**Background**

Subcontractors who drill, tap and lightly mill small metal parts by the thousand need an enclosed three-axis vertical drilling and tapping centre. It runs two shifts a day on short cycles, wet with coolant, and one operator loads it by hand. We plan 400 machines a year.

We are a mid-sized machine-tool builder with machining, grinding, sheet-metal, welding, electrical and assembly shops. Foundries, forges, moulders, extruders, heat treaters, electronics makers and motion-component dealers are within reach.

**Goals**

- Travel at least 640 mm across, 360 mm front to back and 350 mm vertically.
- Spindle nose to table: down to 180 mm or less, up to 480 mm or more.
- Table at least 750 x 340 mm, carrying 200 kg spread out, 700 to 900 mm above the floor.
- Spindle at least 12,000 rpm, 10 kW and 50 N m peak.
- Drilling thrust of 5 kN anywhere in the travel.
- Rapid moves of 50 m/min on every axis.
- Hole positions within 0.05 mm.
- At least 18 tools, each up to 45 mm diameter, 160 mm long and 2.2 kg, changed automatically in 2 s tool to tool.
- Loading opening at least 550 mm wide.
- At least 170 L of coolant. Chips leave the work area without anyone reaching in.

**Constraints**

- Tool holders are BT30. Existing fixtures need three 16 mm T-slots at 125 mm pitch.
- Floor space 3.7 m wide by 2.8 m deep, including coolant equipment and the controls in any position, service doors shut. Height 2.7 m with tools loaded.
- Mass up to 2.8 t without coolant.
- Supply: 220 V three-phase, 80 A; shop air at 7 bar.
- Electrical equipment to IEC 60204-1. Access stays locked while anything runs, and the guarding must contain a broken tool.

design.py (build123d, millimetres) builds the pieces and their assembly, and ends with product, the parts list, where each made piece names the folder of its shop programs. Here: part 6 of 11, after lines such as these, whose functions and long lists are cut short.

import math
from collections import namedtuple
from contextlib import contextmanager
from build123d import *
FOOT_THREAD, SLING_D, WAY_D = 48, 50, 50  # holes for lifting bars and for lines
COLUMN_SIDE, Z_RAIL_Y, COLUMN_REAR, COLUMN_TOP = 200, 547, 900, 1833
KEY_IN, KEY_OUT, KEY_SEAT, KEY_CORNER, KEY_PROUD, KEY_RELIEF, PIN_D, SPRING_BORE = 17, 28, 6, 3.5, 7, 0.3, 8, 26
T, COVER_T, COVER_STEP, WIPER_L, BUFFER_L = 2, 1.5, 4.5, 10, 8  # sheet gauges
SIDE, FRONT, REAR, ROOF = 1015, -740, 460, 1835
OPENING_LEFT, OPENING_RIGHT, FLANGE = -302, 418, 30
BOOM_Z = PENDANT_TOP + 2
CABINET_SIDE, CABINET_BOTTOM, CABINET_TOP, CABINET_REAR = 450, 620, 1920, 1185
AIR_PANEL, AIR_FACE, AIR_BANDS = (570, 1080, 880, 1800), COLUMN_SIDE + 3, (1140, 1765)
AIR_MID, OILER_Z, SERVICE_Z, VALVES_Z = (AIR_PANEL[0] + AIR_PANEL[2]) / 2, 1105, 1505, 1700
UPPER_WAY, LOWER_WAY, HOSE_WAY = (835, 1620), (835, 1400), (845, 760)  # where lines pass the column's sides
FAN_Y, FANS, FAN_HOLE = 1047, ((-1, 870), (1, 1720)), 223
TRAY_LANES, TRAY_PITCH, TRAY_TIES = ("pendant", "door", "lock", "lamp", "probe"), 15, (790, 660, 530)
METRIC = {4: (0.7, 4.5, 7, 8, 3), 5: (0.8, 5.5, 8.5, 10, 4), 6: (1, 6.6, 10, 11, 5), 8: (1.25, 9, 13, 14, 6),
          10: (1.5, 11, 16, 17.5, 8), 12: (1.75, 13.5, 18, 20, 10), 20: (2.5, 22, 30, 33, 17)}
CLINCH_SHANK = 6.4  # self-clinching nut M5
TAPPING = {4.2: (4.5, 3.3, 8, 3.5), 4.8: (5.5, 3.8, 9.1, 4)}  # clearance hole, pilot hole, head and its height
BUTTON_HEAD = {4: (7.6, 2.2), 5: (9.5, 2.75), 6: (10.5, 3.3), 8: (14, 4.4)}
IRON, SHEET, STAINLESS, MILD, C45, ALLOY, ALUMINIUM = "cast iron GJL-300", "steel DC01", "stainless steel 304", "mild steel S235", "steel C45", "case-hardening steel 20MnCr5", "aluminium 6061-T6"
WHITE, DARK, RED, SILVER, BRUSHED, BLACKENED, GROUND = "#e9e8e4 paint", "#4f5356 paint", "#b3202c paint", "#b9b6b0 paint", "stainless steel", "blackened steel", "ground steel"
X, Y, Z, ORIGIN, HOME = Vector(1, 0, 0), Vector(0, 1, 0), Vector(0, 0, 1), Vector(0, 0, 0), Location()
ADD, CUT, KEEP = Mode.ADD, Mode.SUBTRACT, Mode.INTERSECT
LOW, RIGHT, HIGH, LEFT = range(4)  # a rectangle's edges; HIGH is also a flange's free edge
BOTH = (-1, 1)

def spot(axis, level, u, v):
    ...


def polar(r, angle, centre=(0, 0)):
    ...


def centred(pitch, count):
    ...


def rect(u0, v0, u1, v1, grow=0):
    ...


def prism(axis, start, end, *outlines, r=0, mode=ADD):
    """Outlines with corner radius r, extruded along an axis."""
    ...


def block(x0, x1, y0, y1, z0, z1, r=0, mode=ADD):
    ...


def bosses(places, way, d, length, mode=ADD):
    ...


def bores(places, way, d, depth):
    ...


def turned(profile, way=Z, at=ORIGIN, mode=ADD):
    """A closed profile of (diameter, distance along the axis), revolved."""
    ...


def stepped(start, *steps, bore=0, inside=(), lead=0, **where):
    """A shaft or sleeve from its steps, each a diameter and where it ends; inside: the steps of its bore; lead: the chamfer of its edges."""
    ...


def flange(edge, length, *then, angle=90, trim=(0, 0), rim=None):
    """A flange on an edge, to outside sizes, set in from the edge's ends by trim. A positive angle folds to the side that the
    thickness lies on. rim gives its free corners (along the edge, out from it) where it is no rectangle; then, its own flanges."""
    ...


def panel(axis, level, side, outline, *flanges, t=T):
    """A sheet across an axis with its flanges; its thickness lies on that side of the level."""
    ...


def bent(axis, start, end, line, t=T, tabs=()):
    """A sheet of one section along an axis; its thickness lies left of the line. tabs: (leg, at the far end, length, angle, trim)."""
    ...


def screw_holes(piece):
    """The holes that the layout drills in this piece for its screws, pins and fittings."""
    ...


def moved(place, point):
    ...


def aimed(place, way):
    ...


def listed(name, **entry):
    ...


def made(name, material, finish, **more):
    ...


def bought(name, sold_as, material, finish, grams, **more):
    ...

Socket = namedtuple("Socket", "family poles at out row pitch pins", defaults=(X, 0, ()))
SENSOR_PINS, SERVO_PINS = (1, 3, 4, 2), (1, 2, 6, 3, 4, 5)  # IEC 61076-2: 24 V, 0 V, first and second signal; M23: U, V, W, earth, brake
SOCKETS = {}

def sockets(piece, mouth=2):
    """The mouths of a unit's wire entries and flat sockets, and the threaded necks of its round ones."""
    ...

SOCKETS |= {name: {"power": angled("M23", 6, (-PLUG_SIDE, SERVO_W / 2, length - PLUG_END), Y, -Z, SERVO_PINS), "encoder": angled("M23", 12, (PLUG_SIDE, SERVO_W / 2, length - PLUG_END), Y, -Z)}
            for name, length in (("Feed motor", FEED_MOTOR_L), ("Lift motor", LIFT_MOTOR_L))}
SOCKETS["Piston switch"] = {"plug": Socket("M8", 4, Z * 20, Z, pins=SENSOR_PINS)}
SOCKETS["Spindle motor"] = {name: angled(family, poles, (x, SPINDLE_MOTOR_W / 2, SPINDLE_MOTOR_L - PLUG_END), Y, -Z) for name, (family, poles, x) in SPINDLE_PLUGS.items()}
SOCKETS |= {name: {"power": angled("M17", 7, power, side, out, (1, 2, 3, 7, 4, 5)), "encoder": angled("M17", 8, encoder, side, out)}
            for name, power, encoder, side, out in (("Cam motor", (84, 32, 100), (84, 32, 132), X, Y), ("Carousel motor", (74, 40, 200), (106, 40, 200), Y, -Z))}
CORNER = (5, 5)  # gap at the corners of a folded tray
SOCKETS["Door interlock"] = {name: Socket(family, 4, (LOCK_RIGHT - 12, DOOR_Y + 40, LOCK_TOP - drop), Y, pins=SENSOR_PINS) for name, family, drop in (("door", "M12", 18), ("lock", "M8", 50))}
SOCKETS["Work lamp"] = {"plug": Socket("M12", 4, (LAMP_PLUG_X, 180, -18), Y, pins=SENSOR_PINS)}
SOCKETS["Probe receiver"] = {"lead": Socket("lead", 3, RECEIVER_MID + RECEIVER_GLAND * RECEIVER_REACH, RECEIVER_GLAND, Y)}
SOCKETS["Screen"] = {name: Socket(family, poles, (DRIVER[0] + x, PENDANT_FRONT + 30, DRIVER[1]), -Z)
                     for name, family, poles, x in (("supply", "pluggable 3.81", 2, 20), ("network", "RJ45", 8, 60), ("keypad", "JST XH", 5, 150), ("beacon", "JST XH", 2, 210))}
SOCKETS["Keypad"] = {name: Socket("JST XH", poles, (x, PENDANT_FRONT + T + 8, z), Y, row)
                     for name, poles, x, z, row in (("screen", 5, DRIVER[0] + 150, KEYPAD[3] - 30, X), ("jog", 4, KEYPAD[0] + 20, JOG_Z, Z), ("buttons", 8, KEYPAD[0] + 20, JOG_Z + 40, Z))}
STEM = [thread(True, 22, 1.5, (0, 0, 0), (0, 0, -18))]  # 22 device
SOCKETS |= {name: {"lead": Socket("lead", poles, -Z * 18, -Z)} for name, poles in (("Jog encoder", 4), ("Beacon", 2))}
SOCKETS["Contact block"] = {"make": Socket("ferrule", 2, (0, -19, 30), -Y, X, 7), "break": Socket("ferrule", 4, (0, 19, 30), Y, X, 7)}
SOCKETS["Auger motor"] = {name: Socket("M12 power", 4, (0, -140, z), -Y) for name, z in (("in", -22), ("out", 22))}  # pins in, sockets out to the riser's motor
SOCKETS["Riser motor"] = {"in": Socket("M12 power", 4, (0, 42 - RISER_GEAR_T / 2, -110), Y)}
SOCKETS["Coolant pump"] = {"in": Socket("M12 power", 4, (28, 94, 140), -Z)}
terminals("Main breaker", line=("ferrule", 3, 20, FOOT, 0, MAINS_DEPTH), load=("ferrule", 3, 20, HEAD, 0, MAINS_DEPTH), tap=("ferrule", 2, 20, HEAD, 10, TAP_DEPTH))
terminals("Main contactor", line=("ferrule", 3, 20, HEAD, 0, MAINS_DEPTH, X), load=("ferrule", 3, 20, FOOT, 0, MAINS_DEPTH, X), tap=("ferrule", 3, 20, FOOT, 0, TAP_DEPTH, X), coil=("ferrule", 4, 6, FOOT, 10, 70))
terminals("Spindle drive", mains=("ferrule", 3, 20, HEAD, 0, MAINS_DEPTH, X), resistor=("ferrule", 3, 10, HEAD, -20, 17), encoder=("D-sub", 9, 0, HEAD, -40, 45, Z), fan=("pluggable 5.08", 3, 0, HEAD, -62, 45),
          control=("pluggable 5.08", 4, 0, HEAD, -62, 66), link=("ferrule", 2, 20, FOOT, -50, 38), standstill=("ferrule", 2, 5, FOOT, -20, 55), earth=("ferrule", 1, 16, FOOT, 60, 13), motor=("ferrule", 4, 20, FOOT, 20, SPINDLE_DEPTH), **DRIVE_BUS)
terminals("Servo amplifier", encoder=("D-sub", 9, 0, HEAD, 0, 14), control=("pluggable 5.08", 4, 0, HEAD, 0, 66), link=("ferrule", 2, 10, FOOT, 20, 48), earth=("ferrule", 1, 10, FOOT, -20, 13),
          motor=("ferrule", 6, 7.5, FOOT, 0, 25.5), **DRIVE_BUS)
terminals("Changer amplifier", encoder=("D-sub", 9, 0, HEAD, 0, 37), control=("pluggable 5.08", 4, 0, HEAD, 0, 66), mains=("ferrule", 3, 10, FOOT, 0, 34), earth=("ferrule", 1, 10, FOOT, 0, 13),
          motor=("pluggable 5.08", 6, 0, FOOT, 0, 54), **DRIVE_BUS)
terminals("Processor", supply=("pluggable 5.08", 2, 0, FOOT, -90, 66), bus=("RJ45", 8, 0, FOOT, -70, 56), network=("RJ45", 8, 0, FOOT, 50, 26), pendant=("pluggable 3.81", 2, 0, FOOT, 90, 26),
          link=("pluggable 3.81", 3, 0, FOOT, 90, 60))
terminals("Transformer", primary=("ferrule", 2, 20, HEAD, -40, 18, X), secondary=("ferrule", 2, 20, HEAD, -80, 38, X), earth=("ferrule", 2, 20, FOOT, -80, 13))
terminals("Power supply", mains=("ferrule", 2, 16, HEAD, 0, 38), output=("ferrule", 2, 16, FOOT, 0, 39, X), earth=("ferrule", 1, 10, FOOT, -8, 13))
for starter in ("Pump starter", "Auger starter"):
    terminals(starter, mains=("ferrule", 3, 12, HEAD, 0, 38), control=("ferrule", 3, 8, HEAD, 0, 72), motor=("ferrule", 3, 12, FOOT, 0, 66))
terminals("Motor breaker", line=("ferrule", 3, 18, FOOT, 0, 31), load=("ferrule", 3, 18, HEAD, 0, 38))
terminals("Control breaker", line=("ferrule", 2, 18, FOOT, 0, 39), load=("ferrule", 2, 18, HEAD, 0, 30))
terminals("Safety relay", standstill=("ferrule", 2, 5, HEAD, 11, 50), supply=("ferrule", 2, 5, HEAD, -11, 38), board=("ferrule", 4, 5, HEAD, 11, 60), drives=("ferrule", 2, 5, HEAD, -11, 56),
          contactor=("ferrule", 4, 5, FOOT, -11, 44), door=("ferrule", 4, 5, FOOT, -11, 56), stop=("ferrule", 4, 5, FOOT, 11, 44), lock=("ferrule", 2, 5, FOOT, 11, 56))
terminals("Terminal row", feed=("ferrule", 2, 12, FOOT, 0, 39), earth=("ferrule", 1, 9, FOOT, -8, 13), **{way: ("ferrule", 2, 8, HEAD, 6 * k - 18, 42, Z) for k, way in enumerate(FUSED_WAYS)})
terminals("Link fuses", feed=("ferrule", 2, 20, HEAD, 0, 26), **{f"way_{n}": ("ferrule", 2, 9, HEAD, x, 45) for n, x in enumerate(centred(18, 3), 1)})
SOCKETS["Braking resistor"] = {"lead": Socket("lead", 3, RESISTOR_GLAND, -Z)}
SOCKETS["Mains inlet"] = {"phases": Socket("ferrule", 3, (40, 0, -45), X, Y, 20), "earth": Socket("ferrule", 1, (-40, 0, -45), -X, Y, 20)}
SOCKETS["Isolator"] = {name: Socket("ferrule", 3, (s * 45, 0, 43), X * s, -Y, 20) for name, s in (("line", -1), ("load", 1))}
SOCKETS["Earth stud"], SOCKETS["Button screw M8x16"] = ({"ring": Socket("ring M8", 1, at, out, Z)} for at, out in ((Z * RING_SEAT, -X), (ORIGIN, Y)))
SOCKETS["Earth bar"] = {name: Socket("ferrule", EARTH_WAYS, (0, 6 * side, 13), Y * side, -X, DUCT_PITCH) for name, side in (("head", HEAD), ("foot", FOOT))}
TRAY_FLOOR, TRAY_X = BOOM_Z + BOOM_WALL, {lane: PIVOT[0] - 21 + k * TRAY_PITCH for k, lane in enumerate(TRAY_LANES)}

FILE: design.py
@made("Cable tray", SHEET, WHITE)
def make_cable_tray():  # from the cabinet to the boom
    with BuildPart() as tray:
        bent("y", REAR + FLANGE + 2, COLUMN_REAR + 120, [(CABINET_SIDE + x, BOOM_Z + z) for x, z in ((0, 50), (0, 2), (120, 2), (120, 50))])
        slots = sorted({x + s * TRAY_PITCH / 2 for x in TRAY_X.values() for s in BOTH})
        prism("z", TRAY_FLOOR - T, TRAY_FLOOR, *[rect(x - 3.5, y - 6, x + 3.5, y + 6) for x in slots for y in TRAY_TIES], r=2, mode=CUT)  # the ties go round the bridges between
        screw_holes("Cable tray")
    return tray.part


OILER_PORTS, VALVE_PORTS, AIR_AXIS = ((165, 30), (200, 50), (200, 88)), centred(36, 3), 45
SOCKETS["Air service unit"] = {"plug": Socket("M12", 4, (64, 50, AIR_AXIS - 7), X, Y, pins=(1, 4)), "out": Socket("fitting", 1, (82, 0, AIR_AXIS), X, Y), "branch": Socket("fitting", 1, (50, -38, AIR_AXIS), -Y)}
SOCKETS["Valve block"] = {"plug": Socket("M12", 4, (62, 60, 22), X, Y), "in": Socket("fitting", 1, (70, 0, AIR_AXIS), X, Y),
                          **{name: Socket("fitting", 1, (x, -30, AIR_AXIS + 30), -Y) for name, x in zip(("release", "purge", "mist"), VALVE_PORTS)}}
SOCKETS["Lubrication pump"] = {"plug": Socket("M12", 4, (62, 250, 24), Y, pins=SENSOR_PINS)}
SOCKETS["Air fitting"], SOCKETS["Air coupler"] = {"in": Socket("fitting", 1, Z * 20, Z)}, {"in": Socket("fitting", 1, -Z * 16, -Z)}


@bought("Air service unit", "air service unit G3/8: coupler plug, lockable dump valve, filter-regulator, gauge, branch, pressure switch, 1700 L/min", "aluminium", "grey paint", 1300)
def make_air_service_unit():
    with BuildPart() as unit:
        block(-60, 60, -45, 45, 0, 5)
        block(-95, 70, -26, 26, 5, AIR_AXIS + 27, r=4)
        stepped(-125, (14, -110), (46, 0), (52, 40), (38, 75), way=Y, at=(0, 0, AIR_AXIS))  # drain, bowl and knob
        stepped(0, (30, 44), way=Y, at=(-65, 0, AIR_AXIS))  # dump valve
        block(36, 64, 26, 72, AIR_AXIS - 14, AIR_AXIS + 14, r=3)  # pressure switch
        stepped(AIR_AXIS, (12, 84), (42, 108))  # gauge
        stepped(AIR_AXIS, (22, 160), (15, 168), (12, 185), bore=9, at=(-75, 0, 0))  # inlet, 3/8 coupler plug
        stepped(70, (14, 82), bore=6, way=X, at=(0, 0, AIR_AXIS))
        stepped(26, (14, 38), bore=6, way=-Y, at=(50, 0, AIR_AXIS))
        sockets("Air service unit")
        screw_holes("Air service unit")
    return unit.part


@bought("Valve block", "manifold with three 3/2 solenoid valves G1/4, 24 V, two of them behind sandwich regulators set to 1.5 bar with throttles, and an oil-air mixer", "aluminium", "black plastic", 1150)
def make_valve_block():  # tool release, nose purge, bearing oil-air
    with BuildPart() as unit:
        block(-70, 70, -40, 40, 0, 5)
        block(-58, 58, -18, 18, 5, AIR_AXIS + 50)
        for x in VALVE_PORTS:
            block(x - 12, x + 12, 18, 48, 20, 80, r=2)
            block(x - 11, x + 11, 48, 78, 30, 62, r=5)  # coil
            stepped(18, (14, 30), bore=6, way=-Y, at=(x, 0, AIR_AXIS + 30))
        block(-47, 62, 48, 72, 12, 32)  # common plug
        for x in VALVE_PORTS[1:]:
            stepped(AIR_AXIS + 50, (26, AIR_AXIS + 70), (20, AIR_AXIS + 90), at=(x, 0, 0))  # regulator
        stepped(58, (14, 70), bore=6, way=X, at=(0, 0, AIR_AXIS))
        stepped(58, (10, 70), bore=2.5, way=X, at=(0, 0, OILER_PORTS[2][1]))
        sockets("Valve block")
        screw_holes("Valve block")
    return unit.part


@bought("Lubrication pump", "way oil pump with 2 L reservoir and level switch, 24 V 25 W, 15 bar", "aluminium and ABS", "grey plastic", 2500)
def make_lubrication_pump():
    with BuildPart() as pump:
        prism("y", 0, 130, rect(-85, 6, 85, 121), r=12)  # reservoir
        block(-90, 90, 130, 140, 0, 125)
        block(-107.5, 107.5, 130, 154, 0, 6)
        block(-38, 80, 140, 250, 8, 117)  # motor and timer
        bosses([(-62, 140, 62)], Y, 34, 22)  # filler
        for y, z in OILER_PORTS:
            stepped(80, (10, 92), bore=2.5, way=X, at=(0, y, z))
        sockets("Lubrication pump")
        screw_holes("Lubrication pump")
    return pump.part


SOCKETS["Cabinet fan"] = {"supply": Socket("ferrule", 2, (70, FAN_HOLE / 2 - 0.5, -14), Y, X, 6)}


@bought("Cabinet fan", "surface-mounted filter fan 252, 24 V 50 W, 400 m3/h", "ABS V0", "grey plastic", 2300)
def make_cabinet_fan():  # one blows in and one out: 300 m3/h through the mats carry 1 kW off at 10 K
    half = FAN_HOLE / 2 - 0.5
    with BuildPart() as fan:
        block(-126, 126, -126, 126, 0, 6, r=6)
        block(-half, half, -half, half, -24, 90, r=4)
        prism("z", -24, 90, *[rect(20 - half, y - 3, half - 20, y + 3) for y in centred(10, 19)], mode=CUT)
        sockets("Cabinet fan")
        screw_holes("Cabinet fan")
    return fan.part


@bought("Main switch", "lockable rotary isolator handle, for a 22 hole", "PA6", "#d8261e plastic", 120, threads=STEM)
def make_main_switch():
    with BuildPart() as switch:
        stepped(-18, (22, 0), (66, 14))
        block(-32, 32, -7, 7, 14, 36, r=5)
    return switch.part


@made("Air panel plate", "galvanised steel DX51D", "zinc steel")
def make_air_panel_plate():
    with BuildPart() as plate:
        prism("x", COLUMN_SIDE, AIR_FACE, rect(AIR_PANEL[0], AIR_PANEL[1] - 25, AIR_PANEL[2], AIR_PANEL[3] + 25), r=5)
        bores([spot("x", COLUMN_SIDE, *UPPER_WAY)], X, WAY_D + 6, 3)
        bores([spot("x", COLUMN_SIDE, *LOWER_WAY)], X, 26, 3)  # for a bush
        screw_holes("Air panel plate")
    return plate.part


@made("Air panel cover", SHEET, WHITE)
def make_air_panel_cover():
    depth, foot = 150, flange(HIGH, 22, angle=-90)
    with BuildPart() as cover:
        panel("x", AIR_FACE + depth + T, -1, rect(*AIR_PANEL), *[flange(e, depth, *[foot] * (1 - e % 2), trim=CORNER) for e in range(4)])
        prism("x", AIR_FACE + depth, AIR_FACE + depth + T, rect(700, 1120, 750, 1230), rect(625, SERVICE_Z - 25, 750, SERVICE_Z + 60), r=20, mode=CUT)  # oil level; inlet, dump valve and gauge
        block(AIR_FACE, AIR_FACE + 40, 850, AIR_PANEL[2] - 4, AIR_PANEL[1] - 30, AIR_PANEL[1] + 4, mode=CUT)  # for the saddle's oil line
        screw_holes("Air panel cover")
    return cover.part


# ======== Standard fasteners


def hexagon(across):
    return [polar(across / math.sqrt(3), 60 * k) for k in range(6)]


def make_cap_screw(d, length):
    _, _, head, _, key = METRIC[d]
    with BuildPart() as screw:
        stepped(-length, (d, 0), (head, d))
        prism("z", d / 2, d, hexagon(key), mode=CUT)
    return screw.part


@listed("Hexagon screw M8x45", bought="ISO4017 M8x45")
def make_hexagon_screw(d, length, across, high):
    with BuildPart() as screw:
        stepped(-length, (d, 0))
        prism("z", 0, high, hexagon(across))
    return screw.part


def make_button_screw(d, length):
    head, high = BUTTON_HEAD[d]
    with BuildPart() as screw:
        turned([(0, -length), (d, -length), (d, 0), (head, 0), (head, 0.2 * high), (0.8 * head, 0.65 * high), (0.5 * head, high), (0, high)])
        prism("z", 0.4 * high, high, hexagon(0.6 * d), mode=CUT)
    return screw.part


def make_tapping_screw(d, length):
    _, _, head, high = TAPPING[d]
    with BuildPart() as screw:
        turned([(0, -length), (0.2 * d, -length), (d, 0.8 * d - length), (d, 0), (head, 0), (head, high), (0, high)])
        fillet(screw.edges().sort_by(Axis.Z)[-1], high / 2)
        prism("z", 0.4 * high, high, hexagon(0.6 * d), mode=CUT)
    return screw.part


@listed("Nut M5", bought="ISO4032 M5")
@listed("Nut M6", bought="ISO4032 M6")
@listed("Nut M8", bought="ISO4032 M8")
@listed("Nut M10", bought="ISO4032 M10")
@listed("Thin nut M16", bought="ISO4035 M16x1.5")
@listed("Pivot nut", bought="ISO4035 M30x1.5")
@listed("Foot nut", bought="ISO4035 M30x2")
def make_nut(d, across, high):
    with BuildPart() as nut:
        prism("z", 0, high, hexagon(across))
        bores([ORIGIN], Z, d, high)
    return nut.part


@listed("Washer M8", bought="ISO7089 M8")
def make_washer(bore, d, t):
    with BuildPart() as washer:
        stepped(0, (d, t), bore=bore)
    return washer.part


@listed("Door stud", bought="STUD M5x18", finish=DARK)
@listed("Window stud", bought="STUD M5x18", finish=WHITE)
@listed("Pendant stud", bought="STUD M5x18", finish=SILVER)
def make_stud():
    with BuildPart() as stud:
        stepped(0, (5, 18))
        chamfer(stud.edges().group_by(Axis.Z)[-1], 0.6)
    return stud.part


@listed("Clinch nut", bought="CLINCH M5")
def make_clinch_nut():
    with BuildPart() as nut:
        stepped(-0.9, (CLINCH_SHANK, 0), (8.7, 2), bore=5)
    return nut.part


SPRING_PIN_D, SPRING_PIN_L, SPRING_PIN_WALL, SPRING_PIN_CHAMFER, SPRING_PIN_SLOT = PIN_D, 40, 1.5, 1.8, 0.96


@bought("Collar pin", "slotted spring pin ISO 8752 8 x 40, heavy duty, 42.76 kN", "spring steel", "oiled spring steel", 8.9)
def make_spring_pin():
    with BuildPart() as pin:
        with Locations((0, 0, -SPRING_PIN_L / 2)):
            Cylinder(SPRING_PIN_D / 2, SPRING_PIN_L)
            chamfer(pin.edges().filter_by(GeomType.CIRCLE), SPRING_PIN_CHAMFER, 0.5 * SPRING_PIN_WALL)
            Cylinder(SPRING_PIN_D / 2 - SPRING_PIN_WALL, SPRING_PIN_L, mode=CUT)
        with Locations((0, -SPRING_PIN_D / 2, -SPRING_PIN_L / 2)):
            Box(SPRING_PIN_SLOT, SPRING_PIN_D, SPRING_PIN_L, mode=CUT)
    return pin.part


@bought("Drawbar pin", "hardened dowel pin ISO 8734 A 8 m6 x 60", "bearing steel 100Cr6", GROUND, 24)
@listed("Stop pin", bought="ISO2338 6x14")
@listed("Column dowel", bought="ISO2338 12x50")
@listed("Lid dowel", bought="ISO2338 6x16")
def make_pin(d, length):
    with BuildPart() as pin:
        stepped(0, (d, length), lead=d / 10)
    return pin.part


@listed("Jet plug", bought="ISO4026 M4x5")
@listed("Gallery plug", bought="ISO4026 M6x6")
def make_set_screw(d, length):  # set in thread sealant
    with BuildPart() as screw:
        stepped(-length, (d, 0), lead=d / 10)
        prism("z", -0.4 * length, 0, hexagon(d / 2), mode=CUT)
    return screw.part


# ======== Where each copy lies and what fastens it, in the order of assembly

PLACES, HOLES, BODY_OF, JOINS, STEPS, OIL_BRANCHES = {}, {}, {}, [], [[]], []
SCISSOR_PIVOTS, SCISSOR_KNUCKLES = [], []
GROUP_OF, TIE_POINTS, GLANDS = {}, {}, {}
OUT_OF_PAN = (Z * 400,)


def copy_of(name):
    """A copy's own name, or the latest copy of the piece that is named."""
    return name if name in BODY_OF else f"{name}-{len(PLACES[name])}"


def place_of(name):
    piece, _, number = copy_of(name).rpartition("-")
    return PLACES[piece][int(number) - 1]


def tidy(vector):
    return tuple(round(v, 6) + 0.0 for v in vector)


def step(names, moves):
    way = {"path": [tidy(m) for m in moves]} if len(moves) > 1 else {"from": tidy(moves[0].normalized()), "travel": round(moves[0].length)} if moves else {}
    STEPS[-1].append({"put": names, **way})
    return names


def put(pieces, *moves, at=HOME, on="frame"):
    """One step: a piece, or the parts of a bought unit, at one place or several, on a body. moves lead from there outward."""
    pieces, names = [pieces] if isinstance(pieces, str) else pieces, []
    for place in at if isinstance(at, list) else [at]:
        for piece, body in zip(pieces, [on] * len(pieces) if isinstance(on, str) else on):
            PLACES.setdefault(piece, []).append(place)
            names.append(copy_of(piece))
            BODY_OF[names[-1]] = body
    return step(names, moves)


@contextmanager
def aside(name, *moves, at=None):
    """What is built on the bench and goes in as one; at shifts the bench's datum to its place."""
    STEPS.append([])
    before = {piece: len(places) for piece, places in PLACES.items()}
    yield
    GROUP_OF.update(dict.fromkeys(list(BODY_OF)[sum(before.values()):], "@" + name))
    for piece, places in PLACES.items() if at else ():
        places[before.get(piece, 0):] = [at * place for place in places[before.get(piece, 0):]]
    steps = STEPS.pop()
    STEPS[-1].append({"group": name, "steps": steps})
    step(["@" + name], moves)


def swung(angle):
    """The last piece leaves its place by turning about the spindle's axis first."""
    STEPS[-1][-1]["turn"] = {"at": [0, 0, 0], "axis": [0, 0, 1], "angle": angle}


def wrapped(piece, at, on="frame"):
    """A chain, or a link of one, that is opened, laid round and shut in its place."""
    put(piece, at=at, on=on)
    STEPS[-1][-1]["in_place"] = "opened"


def join(a, b, how):
    JOINS.append([copy_of(a), copy_of(b), how])


def sealed(a, *others):
    """A bead of polyurethane sealant in a wet seam, and round the screws that draw it shut."""
    for b in others:
        join(a, b, "glue")


def drill(name, at, way, d, depth, pitch=0):
    """A hole in a copy, tapped if it has a pitch."""
    back = place_of(name).inverse()
    hole, holes = (tidy(moved(back, at)), tidy(aimed(back, way)), d, depth, pitch), HOLES.setdefault(copy_of(name).rpartition("-")[0], [])
    if hole not in holes:
        holes.append(hole)
